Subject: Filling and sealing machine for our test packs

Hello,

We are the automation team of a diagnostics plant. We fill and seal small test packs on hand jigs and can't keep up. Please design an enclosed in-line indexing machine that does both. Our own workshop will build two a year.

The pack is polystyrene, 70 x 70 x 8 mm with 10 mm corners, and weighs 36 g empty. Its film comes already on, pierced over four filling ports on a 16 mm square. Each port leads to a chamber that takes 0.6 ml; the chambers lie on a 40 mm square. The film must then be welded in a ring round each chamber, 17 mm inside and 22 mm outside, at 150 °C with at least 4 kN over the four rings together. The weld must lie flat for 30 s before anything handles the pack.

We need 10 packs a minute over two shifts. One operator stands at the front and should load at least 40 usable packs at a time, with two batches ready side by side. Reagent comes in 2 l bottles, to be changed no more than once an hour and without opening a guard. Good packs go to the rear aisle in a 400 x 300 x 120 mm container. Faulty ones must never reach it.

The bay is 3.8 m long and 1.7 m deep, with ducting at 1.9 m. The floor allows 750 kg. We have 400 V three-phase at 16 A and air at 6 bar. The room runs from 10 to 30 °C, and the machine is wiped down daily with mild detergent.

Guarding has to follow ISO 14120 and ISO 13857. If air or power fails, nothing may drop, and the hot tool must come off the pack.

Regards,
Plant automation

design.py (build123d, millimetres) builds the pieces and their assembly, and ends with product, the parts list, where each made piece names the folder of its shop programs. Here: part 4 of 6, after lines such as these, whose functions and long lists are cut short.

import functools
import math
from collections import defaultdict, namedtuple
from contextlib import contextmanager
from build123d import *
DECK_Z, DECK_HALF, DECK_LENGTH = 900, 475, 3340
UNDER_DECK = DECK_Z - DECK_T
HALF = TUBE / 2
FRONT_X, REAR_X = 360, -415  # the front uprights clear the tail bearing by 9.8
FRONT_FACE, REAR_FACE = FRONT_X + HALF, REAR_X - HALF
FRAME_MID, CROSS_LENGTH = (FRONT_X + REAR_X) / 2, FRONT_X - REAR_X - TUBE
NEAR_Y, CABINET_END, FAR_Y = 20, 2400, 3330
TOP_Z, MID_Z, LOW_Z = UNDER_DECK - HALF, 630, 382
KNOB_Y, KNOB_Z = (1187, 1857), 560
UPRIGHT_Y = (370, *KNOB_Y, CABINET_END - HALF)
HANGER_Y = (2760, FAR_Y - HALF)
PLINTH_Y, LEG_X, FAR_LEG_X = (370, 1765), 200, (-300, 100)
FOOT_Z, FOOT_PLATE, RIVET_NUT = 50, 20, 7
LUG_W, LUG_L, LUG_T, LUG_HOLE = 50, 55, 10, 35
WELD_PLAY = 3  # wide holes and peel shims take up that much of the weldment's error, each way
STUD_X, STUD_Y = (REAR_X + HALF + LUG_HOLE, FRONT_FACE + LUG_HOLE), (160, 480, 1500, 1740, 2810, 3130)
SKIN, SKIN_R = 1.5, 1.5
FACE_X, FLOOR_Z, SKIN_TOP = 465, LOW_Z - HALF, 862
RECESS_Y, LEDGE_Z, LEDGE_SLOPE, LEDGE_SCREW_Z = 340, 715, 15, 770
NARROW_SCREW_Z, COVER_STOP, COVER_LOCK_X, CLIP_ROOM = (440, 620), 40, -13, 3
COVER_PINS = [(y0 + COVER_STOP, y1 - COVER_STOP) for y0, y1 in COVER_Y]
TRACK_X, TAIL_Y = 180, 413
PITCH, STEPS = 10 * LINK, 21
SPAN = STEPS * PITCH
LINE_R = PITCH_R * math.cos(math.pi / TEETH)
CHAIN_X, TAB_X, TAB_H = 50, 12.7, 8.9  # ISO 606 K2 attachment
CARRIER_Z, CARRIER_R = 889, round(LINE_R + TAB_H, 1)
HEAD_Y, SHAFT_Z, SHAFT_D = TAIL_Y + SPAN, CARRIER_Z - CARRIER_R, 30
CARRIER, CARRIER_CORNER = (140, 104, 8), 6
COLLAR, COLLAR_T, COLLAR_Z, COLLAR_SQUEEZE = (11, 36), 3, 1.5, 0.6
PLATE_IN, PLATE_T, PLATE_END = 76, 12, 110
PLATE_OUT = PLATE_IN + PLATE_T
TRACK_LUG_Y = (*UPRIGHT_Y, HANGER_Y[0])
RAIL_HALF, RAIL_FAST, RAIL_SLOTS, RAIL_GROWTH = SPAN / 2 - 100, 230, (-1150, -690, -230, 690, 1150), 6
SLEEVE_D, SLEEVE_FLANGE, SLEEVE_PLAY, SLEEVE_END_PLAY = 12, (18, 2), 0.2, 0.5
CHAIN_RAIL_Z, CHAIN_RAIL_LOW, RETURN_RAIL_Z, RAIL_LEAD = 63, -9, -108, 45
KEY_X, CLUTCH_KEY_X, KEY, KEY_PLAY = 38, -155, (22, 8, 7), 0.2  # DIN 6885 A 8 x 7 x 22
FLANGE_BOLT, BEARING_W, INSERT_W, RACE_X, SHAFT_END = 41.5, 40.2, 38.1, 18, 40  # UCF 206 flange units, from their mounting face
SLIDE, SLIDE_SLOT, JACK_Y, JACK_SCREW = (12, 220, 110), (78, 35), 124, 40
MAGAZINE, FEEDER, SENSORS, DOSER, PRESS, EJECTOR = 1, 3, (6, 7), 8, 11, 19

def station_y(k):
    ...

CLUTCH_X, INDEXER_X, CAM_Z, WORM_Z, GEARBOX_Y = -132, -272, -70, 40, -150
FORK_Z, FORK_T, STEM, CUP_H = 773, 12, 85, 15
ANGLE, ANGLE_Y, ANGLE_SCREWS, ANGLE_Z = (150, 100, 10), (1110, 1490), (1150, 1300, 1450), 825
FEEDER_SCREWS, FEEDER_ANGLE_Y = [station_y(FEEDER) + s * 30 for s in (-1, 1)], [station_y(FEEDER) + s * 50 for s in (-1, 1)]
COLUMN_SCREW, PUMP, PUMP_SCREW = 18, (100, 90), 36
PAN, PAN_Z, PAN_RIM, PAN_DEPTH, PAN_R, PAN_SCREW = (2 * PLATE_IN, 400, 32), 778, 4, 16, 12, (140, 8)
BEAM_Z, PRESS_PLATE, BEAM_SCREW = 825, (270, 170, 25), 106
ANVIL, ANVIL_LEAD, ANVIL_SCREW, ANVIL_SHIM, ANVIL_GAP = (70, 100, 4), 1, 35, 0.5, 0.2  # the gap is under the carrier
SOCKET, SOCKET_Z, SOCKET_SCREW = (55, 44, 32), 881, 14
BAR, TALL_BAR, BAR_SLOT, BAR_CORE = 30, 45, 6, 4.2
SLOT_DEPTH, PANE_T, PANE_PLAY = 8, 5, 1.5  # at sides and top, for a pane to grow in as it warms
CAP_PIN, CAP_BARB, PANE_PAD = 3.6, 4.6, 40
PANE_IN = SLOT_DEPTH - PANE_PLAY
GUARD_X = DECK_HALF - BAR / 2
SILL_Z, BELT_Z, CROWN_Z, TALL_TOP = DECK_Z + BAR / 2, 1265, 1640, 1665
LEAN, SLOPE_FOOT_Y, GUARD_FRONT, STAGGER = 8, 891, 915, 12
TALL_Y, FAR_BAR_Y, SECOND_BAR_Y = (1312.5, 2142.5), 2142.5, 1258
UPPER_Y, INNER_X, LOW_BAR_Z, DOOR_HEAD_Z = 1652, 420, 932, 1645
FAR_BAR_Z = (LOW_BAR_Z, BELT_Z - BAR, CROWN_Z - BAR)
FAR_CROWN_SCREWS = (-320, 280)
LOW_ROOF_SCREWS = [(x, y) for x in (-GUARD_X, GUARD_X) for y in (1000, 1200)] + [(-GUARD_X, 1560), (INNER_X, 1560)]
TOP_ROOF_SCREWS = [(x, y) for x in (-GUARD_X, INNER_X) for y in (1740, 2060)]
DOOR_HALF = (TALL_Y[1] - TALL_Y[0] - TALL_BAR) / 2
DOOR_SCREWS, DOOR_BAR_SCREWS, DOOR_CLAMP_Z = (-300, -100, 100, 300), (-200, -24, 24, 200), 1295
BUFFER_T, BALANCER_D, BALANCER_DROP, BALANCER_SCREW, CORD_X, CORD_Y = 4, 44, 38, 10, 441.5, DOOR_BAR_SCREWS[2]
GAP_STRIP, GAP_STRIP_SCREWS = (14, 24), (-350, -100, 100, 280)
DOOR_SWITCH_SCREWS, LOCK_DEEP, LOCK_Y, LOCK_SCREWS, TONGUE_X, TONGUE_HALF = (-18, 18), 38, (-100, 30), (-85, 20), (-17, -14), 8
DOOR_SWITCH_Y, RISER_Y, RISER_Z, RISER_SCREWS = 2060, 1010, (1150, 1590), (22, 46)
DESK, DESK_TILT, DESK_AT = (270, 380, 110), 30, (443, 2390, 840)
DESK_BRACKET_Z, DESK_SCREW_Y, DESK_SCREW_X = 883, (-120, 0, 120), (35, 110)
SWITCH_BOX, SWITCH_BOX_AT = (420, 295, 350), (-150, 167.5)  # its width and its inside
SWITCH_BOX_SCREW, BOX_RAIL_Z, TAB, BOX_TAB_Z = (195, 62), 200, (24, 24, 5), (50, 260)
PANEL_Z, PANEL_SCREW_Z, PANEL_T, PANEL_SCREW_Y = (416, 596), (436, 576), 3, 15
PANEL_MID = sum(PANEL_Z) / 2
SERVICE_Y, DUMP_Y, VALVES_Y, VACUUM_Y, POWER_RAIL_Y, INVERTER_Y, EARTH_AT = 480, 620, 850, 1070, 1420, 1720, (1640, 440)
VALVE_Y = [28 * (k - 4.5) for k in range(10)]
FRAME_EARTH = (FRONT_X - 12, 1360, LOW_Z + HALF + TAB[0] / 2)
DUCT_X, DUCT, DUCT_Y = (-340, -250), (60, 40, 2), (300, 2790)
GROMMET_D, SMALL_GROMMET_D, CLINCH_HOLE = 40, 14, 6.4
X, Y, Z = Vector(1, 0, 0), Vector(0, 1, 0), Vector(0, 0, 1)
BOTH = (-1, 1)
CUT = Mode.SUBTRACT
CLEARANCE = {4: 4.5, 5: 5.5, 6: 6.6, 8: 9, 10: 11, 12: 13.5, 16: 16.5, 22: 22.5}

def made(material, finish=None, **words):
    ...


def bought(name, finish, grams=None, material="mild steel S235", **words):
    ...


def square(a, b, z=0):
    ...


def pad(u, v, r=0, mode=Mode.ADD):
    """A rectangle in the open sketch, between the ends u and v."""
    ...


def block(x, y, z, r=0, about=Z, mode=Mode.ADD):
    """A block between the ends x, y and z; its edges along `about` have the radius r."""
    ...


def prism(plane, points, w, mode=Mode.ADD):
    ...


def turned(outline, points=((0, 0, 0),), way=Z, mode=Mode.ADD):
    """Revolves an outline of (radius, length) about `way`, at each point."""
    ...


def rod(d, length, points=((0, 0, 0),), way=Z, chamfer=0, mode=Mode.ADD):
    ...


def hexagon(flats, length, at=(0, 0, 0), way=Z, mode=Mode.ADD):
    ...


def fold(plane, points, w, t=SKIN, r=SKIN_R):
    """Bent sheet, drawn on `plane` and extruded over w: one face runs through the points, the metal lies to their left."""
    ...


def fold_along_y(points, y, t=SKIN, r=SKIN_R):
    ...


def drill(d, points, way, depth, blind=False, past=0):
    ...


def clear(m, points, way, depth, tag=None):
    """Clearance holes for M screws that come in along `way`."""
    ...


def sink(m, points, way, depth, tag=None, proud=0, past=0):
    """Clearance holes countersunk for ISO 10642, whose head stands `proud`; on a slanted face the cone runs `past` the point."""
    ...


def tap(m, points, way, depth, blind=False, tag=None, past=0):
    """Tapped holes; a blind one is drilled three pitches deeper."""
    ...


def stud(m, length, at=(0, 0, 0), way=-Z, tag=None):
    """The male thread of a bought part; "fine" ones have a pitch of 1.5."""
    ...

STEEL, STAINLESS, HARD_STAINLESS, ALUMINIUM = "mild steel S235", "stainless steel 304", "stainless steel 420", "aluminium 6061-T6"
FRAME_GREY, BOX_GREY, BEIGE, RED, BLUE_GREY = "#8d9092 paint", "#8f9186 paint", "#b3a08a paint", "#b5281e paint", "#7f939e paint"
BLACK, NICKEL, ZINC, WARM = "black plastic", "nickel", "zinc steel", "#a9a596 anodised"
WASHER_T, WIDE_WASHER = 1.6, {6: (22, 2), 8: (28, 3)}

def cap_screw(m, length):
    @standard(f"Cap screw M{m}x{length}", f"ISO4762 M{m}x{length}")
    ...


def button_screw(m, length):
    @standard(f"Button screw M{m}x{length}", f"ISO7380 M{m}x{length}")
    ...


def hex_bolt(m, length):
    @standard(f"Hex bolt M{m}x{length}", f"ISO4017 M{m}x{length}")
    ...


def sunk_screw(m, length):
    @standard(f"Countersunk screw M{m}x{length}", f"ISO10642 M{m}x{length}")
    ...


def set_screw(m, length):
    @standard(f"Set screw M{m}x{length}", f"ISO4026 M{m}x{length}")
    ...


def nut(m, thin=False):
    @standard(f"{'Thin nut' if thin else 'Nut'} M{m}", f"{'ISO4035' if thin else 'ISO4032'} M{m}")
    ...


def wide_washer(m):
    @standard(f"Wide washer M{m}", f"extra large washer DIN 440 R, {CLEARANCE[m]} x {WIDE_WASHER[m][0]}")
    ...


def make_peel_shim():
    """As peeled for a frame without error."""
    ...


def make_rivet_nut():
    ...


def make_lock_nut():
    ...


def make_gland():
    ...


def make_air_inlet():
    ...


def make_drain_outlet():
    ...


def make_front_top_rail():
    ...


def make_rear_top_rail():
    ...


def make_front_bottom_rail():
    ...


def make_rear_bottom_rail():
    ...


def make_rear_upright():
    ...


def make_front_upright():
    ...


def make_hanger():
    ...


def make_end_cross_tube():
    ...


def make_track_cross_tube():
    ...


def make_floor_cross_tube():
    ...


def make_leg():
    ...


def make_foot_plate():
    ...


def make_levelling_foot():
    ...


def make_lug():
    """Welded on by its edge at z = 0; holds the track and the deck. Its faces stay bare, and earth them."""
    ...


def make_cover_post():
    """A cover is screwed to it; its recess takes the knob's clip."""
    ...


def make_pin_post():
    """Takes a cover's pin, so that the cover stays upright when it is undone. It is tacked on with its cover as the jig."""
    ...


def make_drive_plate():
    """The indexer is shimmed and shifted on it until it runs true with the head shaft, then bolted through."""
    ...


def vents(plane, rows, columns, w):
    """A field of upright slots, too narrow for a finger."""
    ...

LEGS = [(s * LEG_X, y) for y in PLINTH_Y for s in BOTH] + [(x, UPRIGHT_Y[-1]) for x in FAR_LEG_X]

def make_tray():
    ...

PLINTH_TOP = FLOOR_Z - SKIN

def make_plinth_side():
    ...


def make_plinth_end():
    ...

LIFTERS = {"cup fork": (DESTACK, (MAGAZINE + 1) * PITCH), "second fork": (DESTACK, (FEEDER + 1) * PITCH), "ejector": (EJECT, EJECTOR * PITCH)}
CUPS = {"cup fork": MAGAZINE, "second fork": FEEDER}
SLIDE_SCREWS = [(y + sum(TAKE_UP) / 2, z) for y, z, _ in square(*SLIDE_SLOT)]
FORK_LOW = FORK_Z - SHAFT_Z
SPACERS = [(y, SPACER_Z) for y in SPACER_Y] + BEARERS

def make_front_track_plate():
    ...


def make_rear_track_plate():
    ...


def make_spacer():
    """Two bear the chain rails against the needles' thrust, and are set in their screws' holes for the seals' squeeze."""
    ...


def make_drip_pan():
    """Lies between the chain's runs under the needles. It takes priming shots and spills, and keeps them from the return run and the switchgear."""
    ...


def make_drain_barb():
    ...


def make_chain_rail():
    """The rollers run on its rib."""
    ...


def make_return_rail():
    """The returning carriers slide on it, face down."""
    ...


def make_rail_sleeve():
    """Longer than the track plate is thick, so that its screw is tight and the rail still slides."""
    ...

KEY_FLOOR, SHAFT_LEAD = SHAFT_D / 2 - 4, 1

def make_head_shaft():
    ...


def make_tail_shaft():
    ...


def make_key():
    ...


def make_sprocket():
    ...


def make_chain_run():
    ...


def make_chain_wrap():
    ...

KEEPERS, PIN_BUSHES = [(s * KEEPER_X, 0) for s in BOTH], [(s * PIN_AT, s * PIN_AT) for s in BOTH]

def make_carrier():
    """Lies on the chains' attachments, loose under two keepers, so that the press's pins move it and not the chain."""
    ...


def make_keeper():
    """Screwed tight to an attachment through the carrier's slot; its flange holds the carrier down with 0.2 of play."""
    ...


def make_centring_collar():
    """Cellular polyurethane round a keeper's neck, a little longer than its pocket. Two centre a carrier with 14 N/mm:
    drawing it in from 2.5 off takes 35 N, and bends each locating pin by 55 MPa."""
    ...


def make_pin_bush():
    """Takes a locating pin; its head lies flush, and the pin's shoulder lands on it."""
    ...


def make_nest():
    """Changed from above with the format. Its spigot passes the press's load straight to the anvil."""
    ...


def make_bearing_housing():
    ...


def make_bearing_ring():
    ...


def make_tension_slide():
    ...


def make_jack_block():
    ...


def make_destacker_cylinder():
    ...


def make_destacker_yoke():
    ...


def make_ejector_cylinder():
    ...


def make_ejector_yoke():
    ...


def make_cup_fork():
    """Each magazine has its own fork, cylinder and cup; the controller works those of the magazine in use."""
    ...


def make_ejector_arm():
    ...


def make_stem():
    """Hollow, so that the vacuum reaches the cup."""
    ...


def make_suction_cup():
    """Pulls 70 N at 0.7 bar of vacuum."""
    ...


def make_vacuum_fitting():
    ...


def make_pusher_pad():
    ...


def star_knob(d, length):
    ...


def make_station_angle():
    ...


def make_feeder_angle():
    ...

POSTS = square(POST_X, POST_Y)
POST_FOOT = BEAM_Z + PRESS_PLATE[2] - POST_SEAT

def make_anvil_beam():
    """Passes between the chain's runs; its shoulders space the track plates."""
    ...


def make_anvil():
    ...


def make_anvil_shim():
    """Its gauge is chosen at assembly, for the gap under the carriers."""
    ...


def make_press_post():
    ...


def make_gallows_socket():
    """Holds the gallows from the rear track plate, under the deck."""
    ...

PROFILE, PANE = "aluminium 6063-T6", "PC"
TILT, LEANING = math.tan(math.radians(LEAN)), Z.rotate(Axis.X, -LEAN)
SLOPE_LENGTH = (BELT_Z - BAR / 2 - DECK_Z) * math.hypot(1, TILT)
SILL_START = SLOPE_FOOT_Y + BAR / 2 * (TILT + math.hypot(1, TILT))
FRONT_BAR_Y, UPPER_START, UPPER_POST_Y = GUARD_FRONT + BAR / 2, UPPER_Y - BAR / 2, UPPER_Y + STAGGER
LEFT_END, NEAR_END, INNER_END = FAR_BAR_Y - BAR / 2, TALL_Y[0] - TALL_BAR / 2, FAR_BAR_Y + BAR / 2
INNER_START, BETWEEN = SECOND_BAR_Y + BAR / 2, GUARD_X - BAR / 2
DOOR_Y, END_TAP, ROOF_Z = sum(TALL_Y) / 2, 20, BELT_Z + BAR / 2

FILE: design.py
def bar_section(deep=BAR, plane=Plane.XY):
    """Slotted profile, 30 wide: a slot in each face, and a core bore that takes an M5 tap."""
    with BuildSketch(plane) as section:
        pad(BAR / 2, deep / 2, 2)
        for k in range(4):
            face = (deep, BAR)[k % 2] / 2
            half = [(BAR_SLOT / 2, face + 1), (BAR_SLOT / 2, face - 2), (8, face - 2), (8, face - 5.5), (5.7, face - SLOT_DEPTH)]
            Polygon(*[(-u, v) for u, v in half], *half[::-1], align=None, rotation=90 * k, mode=CUT)
        Circle(BAR_CORE / 2, mode=CUT)
        if deep > BAR:
            with Locations([p[:2] for p in square(10.5, 12.6)]):
                Circle(2.4, mode=CUT)
    return section.sketch


def bar(way, length, deep=BAR, tapped=(), leaning=()):
    """A bar from the origin along `way`. tapped, leaning: the ends (0, 1) that are tapped, or sawn at the guard's lean."""
    spare = 5 if leaning else 0
    extrude(bar_section(deep, Plane(way * -spare, x_dir=Y if way == X else X, z_dir=way)), amount=length + spare * (1 + (1 in leaning)) , dir=way)
    for end in leaning:
        normal = way.rotate(Axis.X, LEAN if way == Z else -LEAN)
        split(bisect_by=Plane(way * (end * length), z_dir=normal), keep=Keep.BOTTOM if end else Keep.TOP)
    for end in tapped:
        tap(5, [way * (length * end)], -way if end else way, END_TAP, past=0.5 * (end in leaning))


def through(points, way, deep=BAR, skew=False, tag="bar"):
    """Seats, on the slot's floor, for the screws that go through a bar; the points lie on its axis."""
    floor = deep / 2 - SLOT_DEPTH
    drill(12, [Vector(p) - way * (deep / 2 + skew) for p in points], way, 2 + 2.2 * skew)
    sink(5, [Vector(p) - way * floor for p in points], way, 2 * floor + skew, tag, proud=0.5 * (tag == "nut"), past=skew)


def slope_post(side):
    bar(Z, SLOPE_LENGTH, tapped=[1], leaning=[0, 1])
    through([(0, 0, (LOW_BAR_Z - DECK_Z) * math.hypot(1, TILT))], X * -side)
    through([(0, 0, BAR / 2 * math.hypot(1, TILT))], Y.rotate(Axis.X, LEAN), skew=True, tag="sill")


@made(PROFILE)
def make_front_slope_post():
    with BuildPart() as part:
        slope_post(1)
    return part.part


@made(PROFILE)
def make_rear_slope_post():
    with BuildPart() as part:
        slope_post(-1)
    return part.part


@made(PROFILE)
def make_front_sill():
    with BuildPart() as part:
        bar(Y, NEAR_END - SILL_START, tapped=[0], leaning=[0])
    return part.part


@made(PROFILE)
def make_rear_sill():
    with BuildPart() as part:
        bar(Y, LEFT_END - SILL_START, tapped=[0, 1], leaning=[0])
    return part.part


@made(PROFILE)
def make_door_sill():
    with BuildPart() as part:
        bar(Y, 2 * DOOR_HALF)
    return part.part


@made(PROFILE)
def make_door_head():
    with BuildPart() as part:
        bar(Y, 2 * DOOR_HALF, tapped=[0, 1])
    return part.part


@made(PROFILE)
def make_door_bar():
    with BuildPart() as part:
        bar(Y, 2 * (DOOR_HALF - 2))
    return part.part


def heights(*levels):
    return [(0, 0, z - DECK_Z) for z in levels]


@made(PROFILE)
def make_near_door_post():
    with BuildPart() as part:
        bar(Z, TALL_TOP - DECK_Z, TALL_BAR, tapped=[0])
        through(heights(BELT_Z), -Y, TALL_BAR, tag="belt")
        through(heights(DOOR_HEAD_Z), Y, TALL_BAR, tag="head")
    return part.part


@made(PROFILE)
def make_far_door_post():
    with BuildPart() as part:
        bar(Z, TALL_TOP - DECK_Z, TALL_BAR, tapped=[0])
        through(heights(*FAR_BAR_Z), -X)
        through(heights(DOOR_HEAD_Z), -Y, TALL_BAR, tag="head")
        drill(CLEARANCE[6], [(0, TALL_BAR / 2, DOOR_CLAMP_Z - DECK_Z)], -Y, 2)
        tap(6, [(0, TALL_BAR / 2 - SLOT_DEPTH, DOOR_CLAMP_Z - DECK_Z)], -Y, TALL_BAR - 2 * SLOT_DEPTH)
    return part.part


@made(PROFILE)
def make_rear_corner_post():
    with BuildPart() as part:
        bar(Z, CROWN_Z + BAR / 2 - DECK_Z)
        through(heights(*FAR_BAR_Z), X)
        for tag, z in (("sill", SILL_Z), ("belt", BELT_Z), ("crown", CROWN_Z)):
            through(heights(z), -Y, tag=tag)
    return part.part


def along(start, *places):
    return [(0, y - start, 0) for y in places]


def belt_rail(side, end, bars):
    bar(Y, end - GUARD_FRONT, tapped=[1])
    through(along(GUARD_FRONT, *bars), X * -side)
    through(along(GUARD_FRONT, SLOPE_FOOT_Y + (BELT_Z - DECK_Z) * TILT), -LEANING, skew=True, tag="slope")


@made(PROFILE)
def make_front_belt_rail():
    with BuildPart() as part:
        belt_rail(1, NEAR_END, (FRONT_BAR_Y, SECOND_BAR_Y))
    return part.part


@made(PROFILE)
def make_rear_belt_rail():
    with BuildPart() as part:
        belt_rail(-1, LEFT_END, (FRONT_BAR_Y, SECOND_BAR_Y, UPPER_Y))
        through(along(GUARD_FRONT, UPPER_POST_Y), Z, tag="post")
    return part.part


@made(PROFILE)
def make_inner_belt_rail():
    with BuildPart() as part:
        bar(Y, INNER_END - INNER_START, tapped=[0])
        through(along(INNER_START, UPPER_Y), -X)
        through(along(INNER_START, UPPER_POST_Y), Z, tag="post")
        through(along(INNER_START, FAR_BAR_Y), -Z, tag="nut")
    return part.part


@made(PROFILE)
def make_rear_crown_rail():
    with BuildPart() as part:
        bar(Y, LEFT_END - UPPER_START, tapped=[1])
        through(along(UPPER_START, UPPER_Y), X)
        through(along(UPPER_START, UPPER_POST_Y), -Z, tag="post")
    return part.part


@made(PROFILE)
def make_inner_crown_rail():
    with BuildPart() as part:
        bar(Y, INNER_END - UPPER_START)
        through(along(UPPER_START, UPPER_Y), -X)
        through(along(UPPER_START, UPPER_POST_Y), -Z, tag="post")
        through(along(UPPER_START, FAR_BAR_Y), -Z, tag="nut")
    return part.part


@made(PROFILE)
def make_upper_post():
    with BuildPart() as part:
        bar(Z, CROWN_Z - BELT_Z - BAR, tapped=[0, 1])
    return part.part


@made(PROFILE)
def make_cross_bar():
    with BuildPart() as part:
        bar(X, 2 * BETWEEN, tapped=[0, 1])
    return part.part


@made(PROFILE)
def make_second_bar():
    with BuildPart() as part:
        bar(X, 2 * BETWEEN, tapped=[0, 1])
        through([(BETWEEN + INNER_X, 0, 0)], Y)
    return part.part


@made(PROFILE)
def make_upper_bar():
    with BuildPart() as part:
        bar(X, BETWEEN + INNER_X - BAR / 2, tapped=[0, 1])
    return part.part


@made(PROFILE)
def make_far_crown_bar():
    """Lies on the top cross bar, and shuts the far end up to the roof."""
    with BuildPart() as part:
        bar(X, BETWEEN + INNER_X - BAR / 2)
        through([(BETWEEN + x, 0, 0) for x in FAR_CROWN_SCREWS], -Z, tag="nut")
    return part.part


def end_cap(deep):
    block(BAR / 2, deep / 2, (0, 3), 2)
    barbs = [p for z in (-8, -6, -4) for p in ((CAP_PIN / 2, z), (CAP_BARB / 2, z + 1), (CAP_PIN / 2, z + 1))]
    turned([(0, -8), *barbs, (CAP_PIN / 2, 0.5), (0, 0.5)])


@bought("profile end cap 30 x 30 with barbed pin", "#141618 plastic", material="PA6")
def make_end_cap():
    with BuildPart() as part:
        end_cap(BAR)
    return part.part


@bought("profile end cap 30 x 45 with barbed pin", "#77797b plastic", material="PA6")
def make_post_cap():
    with BuildPart() as part:
        end_cap(TALL_BAR)
    return part.part


SHORT, PANE_FOOT = BAR / 2 - PANE_IN, BAR / 2 - SLOT_DEPTH  # from a bar's axis to the edge of the pane in its slot, and to the edge that it stands on


def side_pane(end):
    """Its origin is on the sill's axis, at the slope post."""
    low, high, start = PANE_FOOT, BELT_Z - SILL_Z - SHORT, -PANE_IN
    prism(Plane.XY, [(start + low * TILT, low), (end - SILL_START + PANE_IN, low), (end - SILL_START + PANE_IN, high), (start + high * TILT, high)], PANE_T / 2)


@made(PANE, "clear")
def make_front_side_pane():
    with BuildPart() as part:
        side_pane(NEAR_END)
    return part.part


@made(PANE, "clear")
def make_rear_side_pane():
    with BuildPart() as part:
        side_pane(LEFT_END)
    return part.part


@made(PANE, "clear")
def make_slope_pane():
    with BuildPart() as part:
        block(GUARD_X - SHORT, ((LOW_BAR_Z - DECK_Z) * math.hypot(1, TILT) + PANE_FOOT, SLOPE_LENGTH - PANE_T / 2 * TILT - PANE_PLAY), PANE_T / 2)
    return part.part


@made(PANE, "clear")
def make_far_pane():
    with BuildPart() as part:
        block(GUARD_X - SHORT, (PANE_FOOT, FAR_BAR_Z[1] - FAR_BAR_Z[0] - SHORT), PANE_T / 2)
    return part.part


UPPER_PANE = (PANE_FOOT, CROWN_Z - BELT_Z - SHORT)


@made(PANE, "clear")
def make_upper_end_pane():
    with BuildPart() as part:
        block((PANE_PLAY - BETWEEN, INNER_X - BAR / 2 - PANE_PLAY), UPPER_PANE, PANE_T / 2)
    return part.part


@made(PANE, "clear")
def make_upper_far_pane():
    with BuildPart() as part:
        block((SHORT - GUARD_X, INNER_X - BAR / 2 - PANE_PLAY), UPPER_PANE, PANE_T / 2)
    return part.part


@made(PANE, "clear")
def make_upper_side_pane():
    with BuildPart() as part:
        block((SHORT, LEFT_END - UPPER_POST_Y - PANE_PLAY), UPPER_PANE, PANE_T / 2)
    return part.part


@made(PANE, "clear")
def make_upper_rear_pane():
    with BuildPart() as part:
        block((SHORT, FAR_BAR_Y - UPPER_POST_Y - SHORT), UPPER_PANE, PANE_T / 2)
    return part.part


@bought("self-adhesive cellular rubber glazing pad 40 x 5 x 1.5", "black rubber", material="rubber")
def make_glazing_pad():
    """Three keep a fixed pane from rattling, and give as it grows: 0.7 each when the longest warms by 25 K."""
    with BuildPart() as part:
        block(PANE_T / 2, PANE_PAD / 2, (0, PANE_PLAY))
    return part.part


@made(PANE, "clear")
def make_lower_roof():
    near, far, inner = GUARD_FRONT, UPPER_START - 4, INNER_X + BAR / 2
    outline = [(-DECK_HALF, near), (DECK_HALF, near), (DECK_HALF, NEAR_END - 8), (inner, NEAR_END - 8), (inner, far), (-DECK_HALF, far)]
    with BuildPart() as part:
        prism(Plane.XY, [(x, y - near) for x, y in outline], (0, PANE_T))
        fillet(part.edges().filter_by(Axis.Z), 4)
        block([TRACK_X + s * (PUMP[0] / 2 + 3) for s in BOTH], [station_y(DOSER) - near + s * (PUMP[0] / 2 + 3) for s in BOTH], (0, PANE_T), 5, mode=CUT)
        clear(5, [(x, y - near, PANE_T) for x, y in LOW_ROOF_SCREWS], -Z, PANE_T)
    return part.part


@made(PANE, "clear")
def make_upper_roof():
    with BuildPart() as part:
        block((-DECK_HALF, INNER_X + BAR / 2), (0, INNER_END - UPPER_START), (0, PANE_T), 4)
        clear(5, [(x, y - UPPER_START, PANE_T) for x, y in TOP_ROOF_SCREWS], -Z, PANE_T)
    return part.part


DOOR_TOP, STRIP_H, STRIP_T = DOOR_HEAD_Z - BELT_Z - BAR / 2, 45, 2
DOOR_EDGE, STRIP_ROWS = DOOR_HALF + PANE_IN, (42, DOOR_TOP - STRIP_H / 2)


@made(PANE, "clear")
def make_door_pane():
    """Runs in the slots of the two door posts."""
    with BuildPart() as part:
        block(DOOR_EDGE, (PANE_FOOT, DOOR_TOP + PANE_IN), PANE_T / 2)
        clear(4, [(y, z, PANE_T / 2) for y in DOOR_SCREWS for z in STRIP_ROWS], -Z, PANE_T)
    return part.part


@made("aluminium 5052-H32")
def make_door_foot_strip():
    with BuildPart() as part:
        fold_along_y([(-BAR / 2, -10), (-BAR / 2, BAR / 2 + 1), (-PANE_T / 2, BAR / 2 + 1), (-PANE_T / 2, BAR / 2 + STRIP_H + 4)], DOOR_HALF - 2, STRIP_T, STRIP_T)
        clear(5, [(-BAR / 2 - STRIP_T, y, 0) for y in DOOR_BAR_SCREWS], X, STRIP_T, "bar")
        clear(5, [(-BAR / 2 - STRIP_T, DOOR_SWITCH_Y + y - DOOR_Y, 0) for y in DOOR_SWITCH_SCREWS], X, STRIP_T, "actuator")
        clear(4, [(-PANE_T / 2, y, STRIP_ROWS[0]) for y in DOOR_SCREWS], -X, STRIP_T)
    return part.part


@made("aluminium 5052-H32")
def make_door_top_strip():
    with BuildPart() as part:
        block((-STRIP_T, 0), DOOR_HALF - 2, STRIP_H / 2, 2, X)
        clear(4, [(0, y, 0) for y in DOOR_SCREWS], -X, STRIP_T)
    return part.part


CLAMP_STUD, INNER_FACE = 45, INNER_X + BAR / 2
BALANCER_Y = [DOOR_Y + s * CORD_Y for s in BOTH]


@bought("star knob 32 with M6 x 45 stud", BLACK, 24, "PA6")
def make_door_clamp():
    with BuildPart() as part:
        star_knob(32, CLAMP_STUD)
    return part.part


@bought("constant-force spring balancer, 10 to 20 N, with 500 of wire cord and an eye", "#b9bcbf paint", 90)
def make_door_balancer():
    """Two, each set to half the door's 34 N, keep it wherever it is let go, and a fingertip in the bar's slot lifts it."""
    with BuildPart() as part:
        rod(BALANCER_D, (-9, 9), [(0, 0, -BALANCER_DROP)], X, chamfer=1)
        block((0, 2), BALANCER_SCREW + 7, (-BALANCER_DROP, 8), 3, X)
        clear(5, [(2, s * BALANCER_SCREW, 0) for s in BOTH], -X, 2)
    return part.part


@bought("self-adhesive EPDM buffer strip 20 x 4", "black rubber", material="rubber")
def make_door_buffer():
    with BuildPart() as part:
        block(10, DOOR_HALF - 2, (-BUFFER_T, 0))
    return part.part


@made("aluminium 5052-H32")
def make_gap_strip():
    """Narrows the slot between the inner belt rail and the shut door to 6.5; it is notched for the cords and the switch's actuator."""
    (out, high), switch = GAP_STRIP, DOOR_SWITCH_Y - DOOR_Y
    with BuildPart() as part:
        fold_along_y([(out, high), (0, high), (0, -10)], DOOR_HALF - 2)
        for s in BOTH:
            block((0, out), (s * CORD_Y - 4, s * CORD_Y + 4), (high - 10, high), mode=CUT)
        block((0, SKIN), (switch - 34, switch + 34), (-10, 12), mode=CUT)
        clear(5, [(SKIN, y, 0) for y in GAP_STRIP_SCREWS], -X, SKIN)
    return part.part


@bought("guard-locking safety switch 24 V 6 W, two channels, locked by spring and freed by solenoid, holds 1000 N", "#2b2d30 plastic", 320, "PBT-GF30")
def make_door_switch():
    """Keeps the door shut until the index stands, the ram is up and the air is proved vented."""
    with BuildPart() as part:
        block((-LOCK_DEEP, 0), LOCK_Y, 13, 2, X)
        block((TONGUE_X[0] - STRIP_T - 2, TONGUE_X[1] - STRIP_T + 2), TONGUE_HALF + 2, (-8, 13), mode=CUT)
        clear(5, [(-LOCK_DEEP, y, 0) for y in LOCK_SCREWS], X, LOCK_DEEP)
    return part.part


@bought("cranked tongue for the guard lock", STAINLESS, material=STAINLESS)
def make_door_actuator():
    """It stands 19 deep in the lock when the door is shut, and the lock's cam catches in its eye."""
    rear, front = TONGUE_X
    with BuildPart() as part:
        block((-6, 0), 30, (-14, 10), 2, X)
        prism(Plane.XZ, [(-1, -14), (-4, -14), (-4, -17), (rear, -17), (rear, -39), (rear + 1, -40), (front - 1, -40), (front, -39), (front, -20), (-1, -20)], TONGUE_HALF)
        block(TONGUE_X, TONGUE_HALF - 4, (-35, -28), mode=CUT)
        sink(5, [(-6, y, 0) for y in DOOR_SWITCH_SCREWS], X, 6)
    return part.part


@made("steel DC01", "#9c968c paint")
def make_riser():
    """Perforated cable tray on the guard's rear side."""
    high = RISER_Z[1] - RISER_Z[0]
    with BuildPart() as part:
        fold(Plane.XY, [(-74, 0), (0, 0), (0, 56)], (0, high))
        block((-74, -52), (0, SKIN), (high - 34, high), mode=CUT)
        with BuildSketch(Plane.XZ.shift_origin((-40, 0, high / 2 - 14))):
            with GridLocations(20, 26, 3, 15):
                SlotOverall(16, 6, rotation=135)
        extrude(amount=-SKIN, mode=CUT)
        with BuildSketch(Plane.YZ.shift_origin((0, 30, high / 2 + 51))):
            with GridLocations(20, 26, 2, 10):
                SlotOverall(16, 6, rotation=135)
        extrude(amount=-SKIN, mode=CUT)
        clear(5, [(-SKIN, y, BELT_Z - RISER_Z[0]) for y in RISER_SCREWS], X, SKIN)
    return part.part


# ---------------------------------------------------------------- control box

DESK_TABS = [(x, s * (DESK[1] / 2 - 30)) for x in (SKIN + TAB[0] / 2, DESK[0] - SKIN - TAB[0] / 2) for s in BOTH]
DISPLAY_AT, COUNTER_AT, DESK_STOP_AT, PLUG_AT, DESK_GLAND_AT = (75, -55), (70, 112), (205, -60), (130, 30), (-150, 30)
DESK_BUTTONS = {"start": [(165, -130), (165, 20)], "stop": [(24, 58), (165, 90), (222, 30), (222, 100)]}
BRACKET_T, FACE_T, DESK_SIDE_SCREWS = 5, 2, ((80, 80), (250, 80))


@made("steel DC01", RED)
def make_control_box():
    """Lies on its back; +x runs down the slope."""
    h, l, d = DESK
    bend = SKIN + SKIN_R
    with BuildPart() as part:
        fold_along_y([(0, d), (0, 0), (h, 0), (h, d)], l / 2 - bend)
        fold(Plane.YZ, [(-l / 2, d), (-l / 2, 0), (l / 2, 0), (l / 2, d)], (bend, h - bend))
        clear(5, [(x, s * DESK_SCREW_Y[-1], SKIN) for x in DESK_SCREW_X for s in BOTH], -Z, SKIN)
        clear(22, [(PLUG_AT[0], -l / 2, PLUG_AT[1])], Y, SKIN)
        clear(16, [(h, *DESK_GLAND_AT)], -X, SKIN)
        drill(CLINCH_HOLE, [(x, -l / 2, z) for x, z in DESK_SIDE_SCREWS], Y, SKIN)
    return part.part


@made(STEEL, FRAME_GREY)
def make_control_bracket():
    down = Vector(math.sin(math.radians(DESK_TILT)), 0, -math.cos(math.radians(DESK_TILT)))
    corner = Vector(DESK_AT[0] - FRONT_FACE, 0, DESK_AT[2] - DESK_BRACKET_Z)
    knee, foot = corner + down * ((-16 - corner.Z) / down.Z), corner + down * (DESK_SCREW_X[-1] + 20)
    with BuildPart() as part:
        fold_along_y([(foot.X, foot.Z), (knee.X, knee.Z), (BRACKET_T, knee.Z), (BRACKET_T, 12)], DESK_SCREW_Y[-1] + 20, BRACKET_T, BRACKET_T)
        clear(5, [(BRACKET_T, y, 0) for y in DESK_SCREW_Y], -X, BRACKET_T)
        tap(5, [corner + down * x + Y * (s * DESK_SCREW_Y[-1]) for x in DESK_SCREW_X for s in BOTH], down.rotate(Axis.Y, 90), BRACKET_T)
    return part.part


@made(STEEL, BOX_GREY)
def make_box_tab():
    w, l, t = TAB
    with BuildPart() as part:
        block(w / 2, l / 2, (-t, 0))
        tap(5, [(0, 0, 0)], -Z, t)
    return part.part


@made("aluminium 5052-H32", "#d9d9d6 paint")
def make_control_face():
    h, l, _ = DESK
    with BuildPart() as part:
        block((2, h - 2), l / 2 - 2, (0, FACE_T), 2)
        for (x, y), (a, b) in ((DISPLAY_AT, (44, 84)), (COUNTER_AT, (46, 22.5))):
            block((x - a, x + a), (y - b, y + b), (0, FACE_T), mode=CUT)
        clear(22, [(*p, FACE_T) for p in (DESK_STOP_AT, *DESK_BUTTONS["start"], *DESK_BUTTONS["stop"])], -Z, FACE_T)
        clear(5, [(*p, FACE_T) for p in DESK_TABS], -Z, FACE_T)
    return part.part


def panel_clips(a, b):
    """The body of a panel instrument, with the sprung catches that come to lie behind the face."""
    block(a, b, (-45, 0))
    prism(Plane.XZ, [(-a, -FACE_T - 8), (a, -FACE_T - 8), (a + 0.6, -FACE_T), (-a - 0.6, -FACE_T)], 8)


@bought("operator display 7 inch, 24 V", "#a39c96 plastic", 600, "ABS")
def make_display():
    with BuildPart() as part:
        block(52, 94, (0, 6), 4)
        block(40, 72, (5, 6), mode=CUT)
        for k in range(-2, 3):  # keys
            block((16 * k - 6, 16 * k + 6), (-89, -77), (6, 7.5), 2)
        panel_clips(44, 84)
    return part.part


@bought("temperature controller 96 x 48, 24 V, Pt100 input", "#eef0f2 plastic", 250, "ABS")
def make_temperature_controller():
    with BuildPart() as part:
        block(56, 34, (0, 30), 8)
        block((-34, 0), 20, (28, 30), mode=CUT)
        panel_clips(46, 22.5)
    return part.part


def push_button():
    stud(22, 16)
    block(7, 7, (-34, -16))  # contact block
    turned([(0, 0), (15, 0), (15, 8), (12, 9), (11.5, 13), (0, 13)])


@bought("push button 22.5, NO contact 24 V", "#2a3038 plastic", 30, "PA6")
def make_start_button():
    with BuildPart() as part:
        push_button()
    return part.part


@bought("lit push button 22.5, NC contact 24 V", "#c8202c plastic", 30, "PA6")
def make_red_button():
    with BuildPart() as part:
        push_button()
    return part.part


@bought("keyed 19-pole socket M22 with angled plug", "#141618 plastic", 110, "PA6")
def make_control_plug():
    with BuildPart() as part:
        stud(22, 16)
        rod(40, 62, chamfer=5)
        rod(22, (0, 36), [(0, 0, 40)], X, chamfer=2)
    return part.part



MAIN_SWITCH_AT, RAIL_LENGTH, RAIL_SCREW, BOX_EARTH_Z, DOOR_EARTH_X = (-100, 250), 380, 170, 300, 153


@made("steel DC01", BOX_GREY)
def make_switch_box():
    w, l, h = SWITCH_BOX
    with BuildPart() as part:
        fold_along_y([(w / 2 - 24, 0), (w / 2, 0), (w / 2, h), (-w / 2, h), (-w / 2, 0), (24 - w / 2, 0)], l / 2)
        clear(5, square(*SWITCH_BOX_SCREW, SKIN), -Z, SKIN)
    return part.part


@made("steel DC01", BOX_GREY)
def make_switch_box_back():
    w, _, h = SWITCH_BOX
    with BuildPart() as part:
        block(w / 2 - SKIN, (-3, 0), (SKIN, h - SKIN), 2, Y)
        drill(CLINCH_HOLE, [(s * RAIL_SCREW, 0, BOX_RAIL_Z) for s in BOTH], -Y, 3)
        tap(5, [(RAIL_SCREW, -3, BOX_EARTH_Z)], Y, 3)
    return part.part


BOX_TAB_X = SWITCH_BOX[0] / 2 - SKIN - TAB[0] / 2


@made("steel DC01", BOX_GREY)
def make_switch_box_door():
    w, _, h = SWITCH_BOX
    with BuildPart() as part:
        block(w / 2, (-SKIN, 0), (1, h), 3, Y)
        vents(Plane.XZ.shift_origin((90, 0, h / 2)), 3, 6, (0, SKIN))
        clear(5, [(s * BOX_TAB_X, -SKIN, z) for s in BOTH for z in BOX_TAB_Z], Y, SKIN)
        clear(22, [(MAIN_SWITCH_AT[0], -SKIN, MAIN_SWITCH_AT[1])], Y, SKIN)
        drill(CLINCH_HOLE, [(DOOR_EARTH_X, -SKIN, BOX_EARTH_Z)], Y, SKIN)
    return part.part


@bought("lockable main switch 400 V 25 A, three poles, 22.5 mounting", "#c8202c plastic", 160, "PA6")
def make_main_switch():
    with BuildPart() as part:
        stud(22, 16)
        rod(21, (16, 50), way=-Z)
        block(32, 32, (0, 8), 5)
        block(6, 26, (8, 34), 4)
    return part.part


@bought("top-hat rail EN 60715, 35 x 7.5 x 380", ZINC)
def make_hat_rail():
    with BuildPart() as part:
        half = [(13.5, 0), (13.5, 6.5), (17.5, 6.5), (17.5, 7.5), (12.5, 7.5), (12.5, 1)]
        prism(Plane.YZ, half + [(-y, z) for y, z in half[::-1]], RAIL_LENGTH / 2)
        clear(5, [(s * RAIL_SCREW, 0, 1) for s in BOTH], -Z, 1)
    return part.part


MODULE_H, TERMINAL_Z = 45, 36


def module(width, depth):
    """A rail module: its clip, its body with a row of terminals above and below, and its raised front."""
    block(width / 2, 21, (4.5, 7.5))
    block(width / 2, 17.5, (6.5, 7.5), mode=CUT)
    block(width / 2, 16.9, (4.5, 6.5), mode=CUT)
    block(width / 2, MODULE_H, (7.5, depth - 18))
    block(width / 2, 24, (depth - 18, depth))
    count = int(width // 9)
    rod(4.5, 5, [((k - (count - 1) / 2) * 8.5, s * 35, depth - 18) for k in range(count) for s in BOTH], -Z, mode=CUT)


MODULES = {"supply": 60, "cpu": 80, "inputs": 50, "outputs": 50, "safety": 45, "terminals": 60, "breaker": 72, "fuse": 36, "contactor": 45, "relay": 45, "slim relay": 12.5}


@bought("rail power supply 230 V to 24 V 5 A 120 W", "#9aa0a6 plastic", 600, "PC")
def make_power_supply():
    with BuildPart() as part:
        module(MODULES["supply"], 120)
    return part.part


@bought("PLC CPU 24 V with encoder input", "#3d4a55 plastic", 420, "PC")
def make_controller():
    with BuildPart() as part:
        module(MODULES["cpu"], 110)
    return part.part


@bought("PLC module, 32 inputs 24 V", "#3d4a55 plastic", 260, "PC")
def make_input_module():
    with BuildPart() as part:
        module(MODULES["inputs"], 110)
    return part.part


@bought("PLC module, 24 outputs 24 V 0.5 A", "#3d4a55 plastic", 280, "PC")
def make_output_module():
    with BuildPart() as part:
        module(MODULES["outputs"], 110)
    return part.part


@bought("programmable two-channel safety relay 24 V with manual reset, guard-lock output and valve monitoring", "#e6c020 plastic", 300, "PC")
def make_safety_relay():
    with BuildPart() as part:
        module(MODULES["safety"], 115)
    return part.part


@bought("rail terminal block with earth terminals, 400 V 24 A", "#8b8f94 plastic", 180, "PA6")
def make_terminal_block():
    with BuildPart() as part:
        module(MODULES["terminals"], 66)
    return part.part


@bought("circuit breaker with RCD, four poles, 400 V 16 A", "#e4e4e0 plastic", 480, "PA6")
def make_main_breaker():
    with BuildPart() as part:
        module(MODULES["breaker"], 76)
    return part.part


@bought("circuit breaker, two poles, 230 V 6 A", "#e4e4e0 plastic", 240, "PA6")
def make_branch_breaker():
    with BuildPart() as part:
        module(MODULES["fuse"], 76)
    return part.part


@bought("safety contactor 400 V 9 A, coil 24 V", "#50555a plastic", 380, "PA6")
def make_contactor():
    with BuildPart() as part:
        module(MODULES["contactor"], 96)
    return part.part


@bought("two-pole solid-state relay 230 V 10 A with heat sink", "#26282a plastic", 260, "PA6")
def make_heater_relay():
    with BuildPart() as part:
        module(MODULES["relay"], 100)
    return part.part


@bought("rail solid-state relay 24 V DC 3 A with fuse and free-wheel diode, input 10 mA", "#50555a plastic", 50, "PA6")
def make_conveyor_relay():
    with BuildPart() as part:
        module(MODULES["slim relay"], 90)
    return part.part


UNITS = {"service": (SERVICE_Y, 60), "dump": (DUMP_Y, 45), "valves": (VALVES_Y, 150), "vacuum": (VACUUM_Y, 35), "inverter": (INVERTER_Y, 42)}  # middle, half width


def unit_foot(name):
    half = UNITS[name][1]
    block((0, 3), half + 16, 12, 3, X)
    clear(5, [(3, s * (half + 8), 0) for s in BOTH], -X, 3)
    return half


@bought("frequency inverter 400 V 0.55 kW with safe torque off and brake output", "#33383d plastic", 1400, "PC")
def make_inverter():
    with BuildPart() as part:
        half = unit_foot("inverter")
        block((0, 125), half, 72, 4, X)
        block((123, 125), 26, (20, 50), mode=CUT)
        for k in range(-3, 4):  # heat sink
            block((4, 40), (10 * k - 3, 10 * k + 3), 72, mode=CUT)
    return part.part


@bought("air service unit G1/4: lockable valve, filter, regulator, 24 V pressure switch", "#a9adb1 paint", 1200, "zinc")
def make_service_unit():
    with BuildPart() as part:
        half = unit_foot("service")
        block((0, 60), half, 22, 4)
        rod(40, (-80, 62), [(32, 0, 0)], chamfer=4)
        rod(40, (60, 78), way=X, chamfer=2)
        for s in BOTH:
            block((12, 48), (s * 22, s * 44), (22, 56), 3)
    return part.part


@bought("two-channel safety dump valve G1/2, 24 V 2 x 2 W, both spools and the outlet pressure monitored, soft start", "#e6c020 paint", 1900, ALUMINIUM)
def make_dump_valve():
    """Either spool alone vents the machine; one that sticks keeps the door locked and bars a restart."""
    with BuildPart() as part:
        half = unit_foot("dump")
        block((0, 70), half, 35, 4)
        for s in BOTH:  # solenoids
            block((14, 56), (s * 6, s * 38), (35, 70), 3)
        rod(34, (35, 85), [(35, 0, 0)], -Z, chamfer=3)  # silencer
    return part.part


@bought("valve terminal, ten spring-return 5/2 valves 24 V 1 W, three outlets blanked", "#8fa3b5 plastic", 2500, "PA6")
def make_valve_terminal():
    with BuildPart() as part:
        half = unit_foot("valves")
        block((0, 34), half, 50)
        for y in VALVE_Y:
            block((34, 78), (y - 12, y + 12), 46, 2, X)
    return part.part


@bought("twin vacuum generator, each side with 24 V valve and vacuum switch", "#2b2d30 plastic", 260, "PA6")
def make_vacuum_generator():
    with BuildPart() as part:
        half = unit_foot("vacuum")
        block((0, 44), half, 24, 3, X)
        rod(18, (24, 66), [(22, 0, 0)], -Z, chamfer=2)  # silencer
    return part.part


def mounting_plate(bay, feet):
    y0, y1 = UPRIGHT_Y[bay], UPRIGHT_Y[bay + 1]
    block((-PANEL_T, 0), (1, y1 - y0 - 1), [z - PANEL_MID for z in PANEL_Z], 3, X)
    clear(5, [(-PANEL_T, y, z - PANEL_MID) for y in (PANEL_SCREW_Y, y1 - y0 - PANEL_SCREW_Y) for z in PANEL_SCREW_Z], X, PANEL_T)
    drill(CLINCH_HOLE, [(-PANEL_T, y + s * half - y0, 0) for y, half in feet for s in BOTH], X, PANEL_T)


@made("galvanised steel DX51D")
def make_air_plate():
    with BuildPart() as part:
        mounting_plate(0, [(UNITS[name][0], UNITS[name][1] + 8) for name in ("service", "dump", "valves", "vacuum")])
    return part.part


@made("galvanised steel DX51D")
def make_power_plate():
    with BuildPart() as part:
        mounting_plate(1, [(POWER_RAIL_Y, RAIL_SCREW), (INVERTER_Y, UNITS["inverter"][1] + 8)])
        tap(5, [(0, EARTH_AT[0] - UPRIGHT_Y[1], EARTH_AT[1] - PANEL_MID)], -X, PANEL_T)
    return part.part


TOOTHED_T = 0.6


@bought("toothed lock washer DIN 6797 A 5.3", ZINC, material="spring steel")
def make_toothed_washer():
    with BuildPart() as part:
        with BuildSketch():
            Circle(5)
            Circle(2.65, mode=CUT)
            with PolarLocations(5, 8):
                Rectangle(2, 1.4, mode=CUT)
        extrude(amount=TOOTHED_T)
    return part.part


@bought("earth stud M5 with ring terminal", "brass C360", material="brass C360")
def make_earth_stud():
    with BuildPart() as part:
        stud(5, 6)
        hexagon(10, (0, 4))
        rod(6, (4, 14))
    return part.part


@bought("wiring duct 60 x 40", "#8b8f94 plastic", material="PVC")
def make_duct():
    w, h, t = DUCT
    with BuildPart() as part:
        block(w / 2, (0, DUCT_Y[1] - DUCT_Y[0]), (0, h))
        block(w / 2 - t, (0, DUCT_Y[1] - DUCT_Y[0]), (t, h), mode=CUT)
        clear(5, [(0, y - DUCT_Y[0], t) for y in (*UPRIGHT_Y[:3], HANGER_Y[0])], -Z, t)
    return part.part


# ---------------------------------------------------------------- putting it together

Copy = namedtuple("Copy", "name make at body")
COPIES, JOINS, ORDER = defaultdict(list), [], []
OPEN_STEPS = [ORDER]


def facing(point, way, x_dir=None):
    """The place at `point` whose z points along `way`."""
    return Plane(point, x_dir=x_dir, z_dir=way).location


def enter(make, at, body):
    at = at if isinstance(at, Location) else Pos(at)
    COPIES[make.title].append(Copy(f"{make.title}-{len(COPIES[make.title]) + 1}", make, at, body))
    return COPIES[make.title][-1]


def step(copies, way=Z, travel=120, **words):
    OPEN_STEPS[-1].append({"put": [c.name for c in copies], **(words or {"from": list(way), "travel": travel})})
    return copies


def put(make, *places, body="frame", way=Z, travel=120, **words):
    """Copies of one piece, which come in together from `way`."""
    return step([enter(make, at, body) for at in places], way, travel, **words)


def put_unit(parts, way=Z, travel=120, **words):
    """The parts (make, place, body) of a bought unit."""
    return step([enter(*part) for part in parts], way, travel, **words)


def each(make, places, body="frame", travel=30, then=()):
    """Copies that each come in along their own z; `then` is the rest of their way out."""
    copies, ways = [enter(make, at, body) for at in places], defaultdict(list)
    for c in copies:
        ways[tuple(round(v, 5) for v in Plane(c.at).z_dir)].append(c)
    for way, alike in ways.items():
        step(alike, way, travel, **({"path": [list(Vector(way) * travel), *map(list, then)]} if then else {}))
    return copies


def mouths(copies, m, tag=None, kinds=("clear", "sink", "counterbore"), lift=0):
    """The seats of the M holes in these copies, z pointing out of them."""
    for c in copies:
        c.make()
    return [c.at * facing(b.at + b.way * (b.seat - lift), -b.way) for c in copies for b in c.make.bores if b.kind in kinds and b.size == m and tag in (None, b.tag)]


def screw(kind, m, length, copies, tag=None, only=slice(None), clear_by=3, then=()):
    """A screw in each M hole of these copies."""
    return each(kind(m, length), mouths(copies, m, tag)[only], copies[0].body, length + clear_by, then)


def behind(places, depth):
    """The places for nuts on the far side of a wall."""
    return [at * Pos(0, 0, -depth) * Rot(180, 0, 0) for at in places]


def drilled(copies, d):
    """The mouths of the plain holes of that size."""
    return mouths(copies, d, kinds=["drill"])


def join(kind, these, those):
    JOINS.extend([a.name, b.name, kind] for a, b in zip(these, those * len(these) if len(those) == 1 else those))


@contextmanager
def group(name, way=Z, travel=200, **words):
    """What is built aside, and then brought in as one."""
    OPEN_STEPS.append([])
    yield
    steps = OPEN_STEPS.pop()
    OPEN_STEPS[-1] += [{"group": name, "steps": steps}, {"put": ["@" + name], **(words or {"from": list(way), "travel": travel})}]


def weld_where_they_meet(copies):
    boxes = [c.make().moved(c.at).bounding_box() for c in copies]
    for k, (a, p) in enumerate(zip(copies, boxes)):
        for b, q in zip(copies[:k], boxes):
            laps = sorted(min(u, v) - max(s, t) for s, t, u, v in zip(p.min, q.min, p.max, q.max))
            if laps[0] > -0.01 and laps[1] > 4:
                JOINS.append([a.name, b.name, "weld"])


ROUND_Z, OVER = Rot(0, 0, 180), Rot(180, 0, 0)
TAIL, HEAD = Pos(TRACK_X, TAIL_Y, SHAFT_Z), Pos(TRACK_X, HEAD_Y, SHAFT_Z)
BED = MID_Z + HALF


def station(k, z):
    return Pos(TRACK_X, station_y(k), z)

def fit_frame():
    """MAG-welded and powder coated as one."""
    def cross(y, z):
        return Pos(FRAME_MID, y, z) * (ROUND_Z if y < RECESS_Y else Pos())

    near, end = NEAR_Y + HALF, UPRIGHT_Y[-1]
    tubes = put(make_rear_bottom_rail, (REAR_X, NEAR_Y, LOW_Z))
    tubes += put(make_end_cross_tube, cross(near, LOW_Z), cross(end, LOW_Z), way=X)
    tubes += put(make_floor_cross_tube, *[cross(y, LOW_Z) for y in PLINTH_Y], way=X)
    tubes += put(make_front_bottom_rail, (FRONT_X, NEAR_Y, LOW_Z), way=X)
    tubes += put(make_leg, *[Pos(x, y, FOOT_Z + FOOT_PLATE) * (ROUND_Z if y == PLINTH_Y[0] else Pos()) for x, y in LEGS], way=-Z)
    tubes += put(make_foot_plate, *[(x, y, FOOT_Z) for x, y in LEGS], way=-Z)
    tubes += put(make_rear_upright, *[(REAR_X, y, LOW_Z + HALF) for y in UPRIGHT_Y])
    tubes += put(make_front_upright, *[(FRONT_X, y, LOW_Z + HALF) for y in UPRIGHT_Y])
    tubes += put(make_rear_top_rail, (REAR_X, NEAR_Y, TOP_Z)) + put(make_front_top_rail, (FRONT_X, NEAR_Y, TOP_Z))
    tubes += put(make_hanger, *[(x, y, MID_Z - HALF) for x in (REAR_X, FRONT_X) for y in HANGER_Y], way=-Z)
    tubes += put(make_track_cross_tube, *[cross(y, MID_Z) for y in (*UPRIGHT_Y[:3], HANGER_Y[0])], travel=320)
    tubes += put(make_end_cross_tube, cross(end, MID_Z), cross(HANGER_Y[1], MID_Z), travel=320)
    tubes += put(make_drive_plate, (TRACK_X + INDEXER_X, HEAD_Y, BED), travel=260)
    tubes += put(make_end_cross_tube, cross(near, TOP_Z), cross(HANGER_Y[1], TOP_Z))
    lugs = put(make_lug, *[Pos(TRACK_X + s * (PLATE_OUT + WELD_PLAY), y, BED) * Rot(0, 0, 90 - 90 * s) for y in TRACK_LUG_Y for s in BOTH], travel=260)
    tabs = put(make_lug, *[Pos(x - LUG_HOLE, y, UNDER_DECK) * Rot(0, 90, 0) for x in STUD_X for y in STUD_Y])
    posts = [(UPRIGHT_Y[0], z) for z in NARROW_SCREW_Z] + [(y, KNOB_Z) for y in KNOB_Y]
    tubes += put(make_cover_post, *[facing((FRONT_FACE, y, z), X) for y, z in posts], way=X)
    tubes += put(make_pin_post, *[facing((FRONT_FACE, y, LOW_Z), X) for pins in COVER_PINS for y in pins], way=X)
    tabs += put(make_box_tab, facing(FRAME_EARTH, -Y, X))
    weld_where_they_meet(tubes + lugs + tabs)
    holes = [(at, c) for c in tubes for at in drilled([c], RIVET_NUT)]
    join("crimp", each(make_rivet_nut, [at for at, _ in holes], travel=12), [c for _, c in holes])

    tray = put(make_tray, (0, 0, FLOOR_Z), way=-Z, travel=320)
    screw(button_screw, 5, 12, tray, "rail")
    for s, y in zip(BOTH, PLINTH_Y):
        screw(button_screw, 5, 12, put(make_plinth_end, Pos(0, y + s * HALF, PLINTH_TOP) * Rot(0, 0, 90 - 90 * s), way=-Z, travel=350))
    for s in BOTH:
        screw(button_screw, 5, 12, put(make_plinth_side, Pos(0, sum(PLINTH_Y) / 2, PLINTH_TOP) * Rot(0, 0, 90 - 90 * s), path=[[0, 0, -4], [260 * s, 0, 0]]))
    for k, (x, y) in enumerate(LEGS):
        with group(f"foot {k + 1}", -Z, 80):
            put(make_levelling_foot, (x, y, 0))
            put(nut(16, thin=True), (x, y, FOOT_Z - 8))
    inlets = mouths(tray, 16)
    for make, at in zip((make_gland, make_air_inlet, make_drain_outlet), inlets):
        each(make, [at])
    each(make_lock_nut, behind(inlets, SKIN))
    return lugs


def fit_shaft(make, at, body):
    with group(body, X, 320):
        put(make, at, body=body)
        put(make_key, *[at * Pos(x, 0, KEY_FLOOR) for x in (-KEY_X, KEY_X)], body=body, travel=20)
        for s in BOTH:
            wheel = put(make_sprocket, at * Rot(0, 0, 90 - 90 * s) * Pos(CHAIN_X, 0, 0), body=body, way=X * s, travel=170)
            each(set_screw(6, 10), [wheel[0].at * Pos(KEY_X - CHAIN_X, 0, KEY_FLOOR + KEY[2] + 10)], body)


def fit_bearing(at, body, side):
    housing, _ = put_unit([(make_bearing_housing, at, "frame"), (make_bearing_ring, at, body)], X * side)
    screw(cap_screw, 10, 25, [housing])
    each(set_screw(6, 6), [at * Pos(BEARING_W - 4.5, 0, SHAFT_D / 2 + 6)], body, 10)


def fit_lifter(cylinder, yoke, arm_piece, body):
    size, y = LIFTERS[body]
    at = TAIL * Pos(0, y, FORK_LOW)
    case, _ = put_unit([(cylinder, at * Pos(-PLATE_OUT, 0, 0), "frame"), (yoke, at * Pos(-PLATE_OUT, 0, 0), body)], -X)
    screw(cap_screw, 6, size.thick + 10, [case])
    arms = put(arm_piece, at, body=body, way=X, travel=150)
    screw(cap_screw, 6, 20, arms)
    return arms


def fit_carriers(places, body):
    """All screws are set in thread locker, as are the set screws on the shafts and the screws of the press."""
    way = Plane(places[0]).z_dir
    with group(f"carriers of the {body}", way, 40):
        carriers = put(make_carrier, *places, body=body, way=way, travel=40)
        for p in PIN_BUSHES:
            join("press", each(make_pin_bush, [at * Pos(*p, CARRIER[2]) for at in places], body, 15), carriers)
        each(make_centring_collar, [at * Pos(*p, COLLAR_Z) for at in places for p in KEEPERS], body, 15)
    screw(sunk_screw, 4, 12, each(make_keeper, [at * Pos(*p, 0) for at in places for p in KEEPERS], body, 15))
    nests = put(make_nest, *[at * Pos(0, 0, CARRIER[2]) for at in places], body=body, way=way, travel=30)
    screw(sunk_screw, 4, 12, nests)
    return nests


def fit_rail_screws(plates, tag):
    screw(cap_screw, 6, 25, plates, tag)
    slots = [Pos(0, y - RAIL_FAST, 0) * at for at in mouths(plates, 6, tag, lift=SLEEVE_END_PLAY) for y in RAIL_SLOTS]
    screw(cap_screw, 6, 30, each(make_rail_sleeve, slots, travel=20))


def fit_track(lugs):
    """Built on trestles from the rear plate forward, then lowered between the lugs."""
    def side(s):
        return Rot(0, 0, 90 - 90 * s)

    def rail(s, z):
        return TAIL * Pos(s * PLATE_IN, SPAN / 2, z) * side(-s)

    with group("track", Z, 300):
        rear = put(make_rear_track_plate, TAIL * Pos(-PLATE_IN, 0, 0))
        put(make_spacer, *[TAIL * facing((-PLATE_IN, y, z), X) for y, z in SPACERS], way=X)
        beam = put(make_anvil_beam, station(PRESS, BEAM_Z), way=X)
        screw(cap_screw, 8, 30, rear)
        put(make_chain_rail, rail(-1, CHAIN_RAIL_Z), way=X)
        fit_rail_screws(rear, "chain rail")
        fit_shaft(make_tail_shaft, TAIL, "tail shaft")
        fit_shaft(make_head_shaft, HEAD, "head shaft")
        for body in CUPS:
            fit_lifter(make_destacker_cylinder, make_destacker_yoke, make_cup_fork, body)
        with group("drip pan", X):
            put(make_drip_pan, station(DOSER, PAN_Z))
            each(make_drain_barb, [station(DOSER, PAN_Z) * OVER])
        screw(cap_screw, 6, 25, rear, "pan")
        arms = fit_lifter(make_ejector_cylinder, make_ejector_yoke, make_ejector_arm, "ejector")
        front = put(make_front_track_plate, TAIL * Pos(PLATE_IN, 0, 0), way=X)
        screw(cap_screw, 8, 30, front)
        screw(cap_screw, 6, 25, front, "pan")
        put(make_chain_rail, rail(1, CHAIN_RAIL_Z))
        fit_rail_screws(front, "chain rail")
        for s in BOTH:
            outer = side(s) * Pos(PLATE_OUT, 0, 0)
            put(make_tension_slide, TAIL * outer, way=X * s)
            each(cap_screw(8, 20), [TAIL * outer * facing((SLIDE[0], s * y, z), X) for y, z in SLIDE_SCREWS])
            fit_bearing(TAIL * outer * Pos(SLIDE[0], 0, 0), "tail shaft", s)
            fit_bearing(HEAD * outer, "head shaft", s)
            screw(cap_screw, 6, 30, put(make_jack_block, TAIL * Pos(0, JACK_Y, 0) * outer, way=X * s))
            each(set_screw(6, JACK_SCREW), [TAIL * facing((s * (PLATE_OUT + SLIDE[0] / 2), SLIDE[1] / 2 + JACK_SCREW, 0), Y)], travel=35)

        top = FORK_Z + FORK_T
        for body, k in CUPS.items():
            put(make_stem, station(k, top), body=body)
            each(make_vacuum_fitting, [station(k, FORK_Z) * OVER], body)
            put(make_suction_cup, station(k, top + STEM), body=body)
        put(make_stem, station(EJECTOR, top), body="ejector")
        screw(cap_screw, 8, 25, arms)
        put(make_pusher_pad, station(EJECTOR, top + STEM), body="ejector")
        shim, = put(make_anvil_shim, station(PRESS, BEAM_Z + PRESS_PLATE[2]))
        screw(cap_screw, 8, 45, put(make_anvil, shim.at * Pos(0, 0, ANVIL_SHIM)))
        put(make_press_post, *[station(PRESS, POST_FOOT) * Pos(p) for p in POSTS])
        screw(cap_screw, 12, 45, beam)
        for make, (y, _) in ((make_station_angle, ANGLE_Y), (make_feeder_angle, FEEDER_ANGLE_Y)):
            screw(cap_screw, 8, 20, put(make, (TRACK_X - PLATE_OUT, y, UNDER_DECK), way=-X), "plate")
        screw(cap_screw, 6, 65, put(make_gallows_socket, station(EJECTOR + 1, SOCKET_Z) * Pos(-PLATE_OUT, 0, 0), way=-X))

        upper, lower = TAIL * Pos(0, SPAN / 2, 0), TAIL * Pos(0, SPAN / 2, 0) * OVER
        put_unit([(make_chain_run, run * side(s) * Pos(CHAIN_X, 0, LINE_R), body) for run, body in ((upper, "upper run"), (lower, "lower run")) for s in BOTH]
                 + [(make_chain_wrap, end * Rot(0, 90 - 90 * s, 0) * Pos(CHAIN_X, 0, 0), body) for end, body in ((HEAD, "head shaft"), (TAIL * OVER, "tail shaft")) for s in BOTH], in_place="wound")
        row = [Pos(0, k * PITCH - SPAN / 2, CARRIER_R) for k in range(STEPS + 1)]
        nests = fit_carriers([upper * at for at in row], "upper run")
        fit_carriers([lower * at for at in row], "lower run")
        fit_carriers([HEAD * Rot(-90, 0, 0) * Pos(0, 0, CARRIER_R)], "head shaft")
        fit_carriers([TAIL * Rot(90, 0, 0) * Pos(0, 0, CARRIER_R)], "tail shaft")
        put(make_return_rail, *[rail(s, RETURN_RAIL_Z) for s in BOTH], way=-Z)
        fit_rail_screws(rear + front, "return rail")
    holes = drilled(lugs, 6 + 2 * WELD_PLAY)
    for k, s in enumerate(BOTH):
        put(make_peel_shim, *behind(holes[k::2], LUG_T), path=[[0, -45, 0], [0, 0, -150], [700 * s, 0, 0]])
    each(wide_washer(6), holes)
    heads = [at * Pos(0, 0, WIDE_WASHER[6][1]) for at in holes]
    each(cap_screw(6, 25), heads[::2], travel=220, then=[Z * 300])
    each(hex_bolt(6, 25), heads[1::2], travel=28)
    return nests
